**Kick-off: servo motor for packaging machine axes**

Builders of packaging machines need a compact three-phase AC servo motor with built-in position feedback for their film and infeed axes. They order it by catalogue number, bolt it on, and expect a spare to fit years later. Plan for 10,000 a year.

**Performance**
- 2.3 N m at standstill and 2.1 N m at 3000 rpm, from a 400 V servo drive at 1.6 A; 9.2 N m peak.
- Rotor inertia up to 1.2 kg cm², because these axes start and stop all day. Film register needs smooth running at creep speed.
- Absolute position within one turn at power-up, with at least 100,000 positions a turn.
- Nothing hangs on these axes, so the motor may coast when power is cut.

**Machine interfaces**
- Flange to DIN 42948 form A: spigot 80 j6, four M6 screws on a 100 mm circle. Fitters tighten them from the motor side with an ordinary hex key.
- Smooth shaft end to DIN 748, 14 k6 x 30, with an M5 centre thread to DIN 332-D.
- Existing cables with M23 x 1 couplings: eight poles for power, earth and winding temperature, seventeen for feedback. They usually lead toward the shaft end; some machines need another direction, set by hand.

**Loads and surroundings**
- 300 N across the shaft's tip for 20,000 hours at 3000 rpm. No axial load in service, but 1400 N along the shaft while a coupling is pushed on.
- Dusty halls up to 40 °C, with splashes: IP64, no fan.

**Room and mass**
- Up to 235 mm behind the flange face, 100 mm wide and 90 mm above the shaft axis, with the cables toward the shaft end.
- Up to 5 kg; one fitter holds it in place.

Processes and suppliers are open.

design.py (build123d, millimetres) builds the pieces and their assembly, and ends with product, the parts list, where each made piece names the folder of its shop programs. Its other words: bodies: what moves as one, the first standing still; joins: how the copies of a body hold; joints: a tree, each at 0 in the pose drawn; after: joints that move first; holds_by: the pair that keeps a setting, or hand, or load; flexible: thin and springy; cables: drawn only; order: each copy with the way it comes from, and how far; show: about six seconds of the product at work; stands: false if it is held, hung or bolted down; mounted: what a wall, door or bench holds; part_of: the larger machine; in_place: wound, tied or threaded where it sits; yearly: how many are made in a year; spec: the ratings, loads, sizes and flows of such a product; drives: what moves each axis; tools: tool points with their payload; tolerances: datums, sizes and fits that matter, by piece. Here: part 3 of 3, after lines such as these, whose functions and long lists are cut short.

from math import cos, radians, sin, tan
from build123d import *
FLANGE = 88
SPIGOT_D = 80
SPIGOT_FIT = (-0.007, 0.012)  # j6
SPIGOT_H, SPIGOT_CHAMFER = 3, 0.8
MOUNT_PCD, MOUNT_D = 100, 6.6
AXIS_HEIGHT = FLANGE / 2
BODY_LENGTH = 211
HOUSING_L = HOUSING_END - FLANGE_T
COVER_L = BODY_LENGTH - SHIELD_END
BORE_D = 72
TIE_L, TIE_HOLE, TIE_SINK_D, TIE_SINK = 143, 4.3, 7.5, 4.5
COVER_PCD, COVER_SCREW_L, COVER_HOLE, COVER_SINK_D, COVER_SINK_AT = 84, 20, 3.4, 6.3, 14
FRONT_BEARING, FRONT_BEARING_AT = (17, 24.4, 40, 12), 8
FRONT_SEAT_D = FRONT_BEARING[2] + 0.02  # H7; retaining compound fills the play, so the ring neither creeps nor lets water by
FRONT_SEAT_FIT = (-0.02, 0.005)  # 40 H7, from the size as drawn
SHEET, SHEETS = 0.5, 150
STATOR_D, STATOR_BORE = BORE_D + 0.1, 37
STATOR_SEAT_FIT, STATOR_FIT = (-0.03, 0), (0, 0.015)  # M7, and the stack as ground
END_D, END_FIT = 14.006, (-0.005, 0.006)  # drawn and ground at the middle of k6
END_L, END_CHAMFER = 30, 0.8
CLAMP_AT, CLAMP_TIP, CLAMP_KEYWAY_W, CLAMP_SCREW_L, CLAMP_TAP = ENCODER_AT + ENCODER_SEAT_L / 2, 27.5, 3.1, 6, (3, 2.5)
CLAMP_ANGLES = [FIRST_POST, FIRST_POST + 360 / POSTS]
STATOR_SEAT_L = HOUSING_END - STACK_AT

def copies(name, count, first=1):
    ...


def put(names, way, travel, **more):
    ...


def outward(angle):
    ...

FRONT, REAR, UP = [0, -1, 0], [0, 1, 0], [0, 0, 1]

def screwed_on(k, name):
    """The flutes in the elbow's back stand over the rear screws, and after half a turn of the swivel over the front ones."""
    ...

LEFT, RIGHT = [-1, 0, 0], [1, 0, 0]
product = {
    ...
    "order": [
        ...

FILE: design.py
        put(copies("Tie bolt", 4), FRONT, TIE_L + 10),
        # the plugs and the lug go down through the hole first, and are fitted from the open rear
        *screwed_on(1, "power"),
        put(["Power plug-1", "Sensor plug-1"], REAR, 36),
        put("Earth lug-1", REAR, 25), put("Earth washer-1", REAR, 25), put("Earth screw-1", REAR, 32),
        put(["Encoder body-1", "Encoder board-1", "Encoder hub-1"], REAR, 22),
        put("Hub screw-1", REAR, 48),
        # once the gap is set and clamped, a direct current aligns the rotor, and the commutation offset is written into the encoder
        *[put(f"Clamp screw-{k + 1}", outward(angle), 3 * CLAMP_SCREW_L) for k, angle in enumerate(CLAMP_ANGLES)],
        # the cover hangs on the loop of the encoder lead while the plug goes in
        put("Cover gasket-1", REAR, 30),
        put("Encoder plug-1", REAR, 8),
        put("@cover", REAR, 60),
        put(copies("Cover screw", 4), REAR, COVER_SCREW_L + COVER_L - COVER_SINK_AT + 2),
        put("Rating label-1", RIGHT, 5),
    ],
    "show": [
        {"move": {"shaft": 720}, "seconds": 2},
        {"move": {"shaft": 630}, "seconds": 0.8},
        {"move": {"shaft": -360}, "seconds": 2},
        {"move": {"shaft": 0}, "seconds": 1.2},
    ],
    "tolerances": {
        "Shaft": {"features": [{"at": [END_D / 2, 0, -END_L / 2], "size": list(END_FIT)}]},
        "Front shield": {"features": [{"at": [SPIGOT_D / 2, 0, -SPIGOT_H / 2], "size": list(SPIGOT_FIT)},
                                      {"at": [FRONT_SEAT_D / 2, 0, FRONT_BEARING_AT + FRONT_BEARING[3] / 2], "size": list(FRONT_SEAT_FIT)}]},
        "Stator housing": {"features": [{"at": [BORE_D / 2, 0, HOUSING_L - STATOR_SEAT_L / 2], "size": list(STATOR_SEAT_FIT)}]},
        "Stator lamination": {"features": [{"at": [STATOR_D / 2, 0, SHEET / 2], "size": list(STATOR_FIT)}]},
    },
    "stands": False,
    "mounted": ["Front shield-1"],
    "part_of": "packaging machine",
    "spec": {
        "size": [END_L + BODY_LENGTH, FLANGE, None], "grams": 4400, "volts": 400, "watts": 660, "ip": 64,
        "mates": [["Front shield-1", f"PCD {MOUNT_PCD}"], ["Shaft-1", "M5"]],
        # across the shaft's end in service, along it while a coupling is fitted, and the peak torque
        "loads": [{"on": "Shaft-1", "newtons": 300, "way": [0, 0, -1], "at": [0, -END_L, AXIS_HEIGHT]},
                  {"on": "Shaft-1", "newtons": 1400, "way": REAR, "at": [0, -END_L, AXIS_HEIGHT]},
                  {"joint": "shaft", "newton_metres": 9.2}]},
}
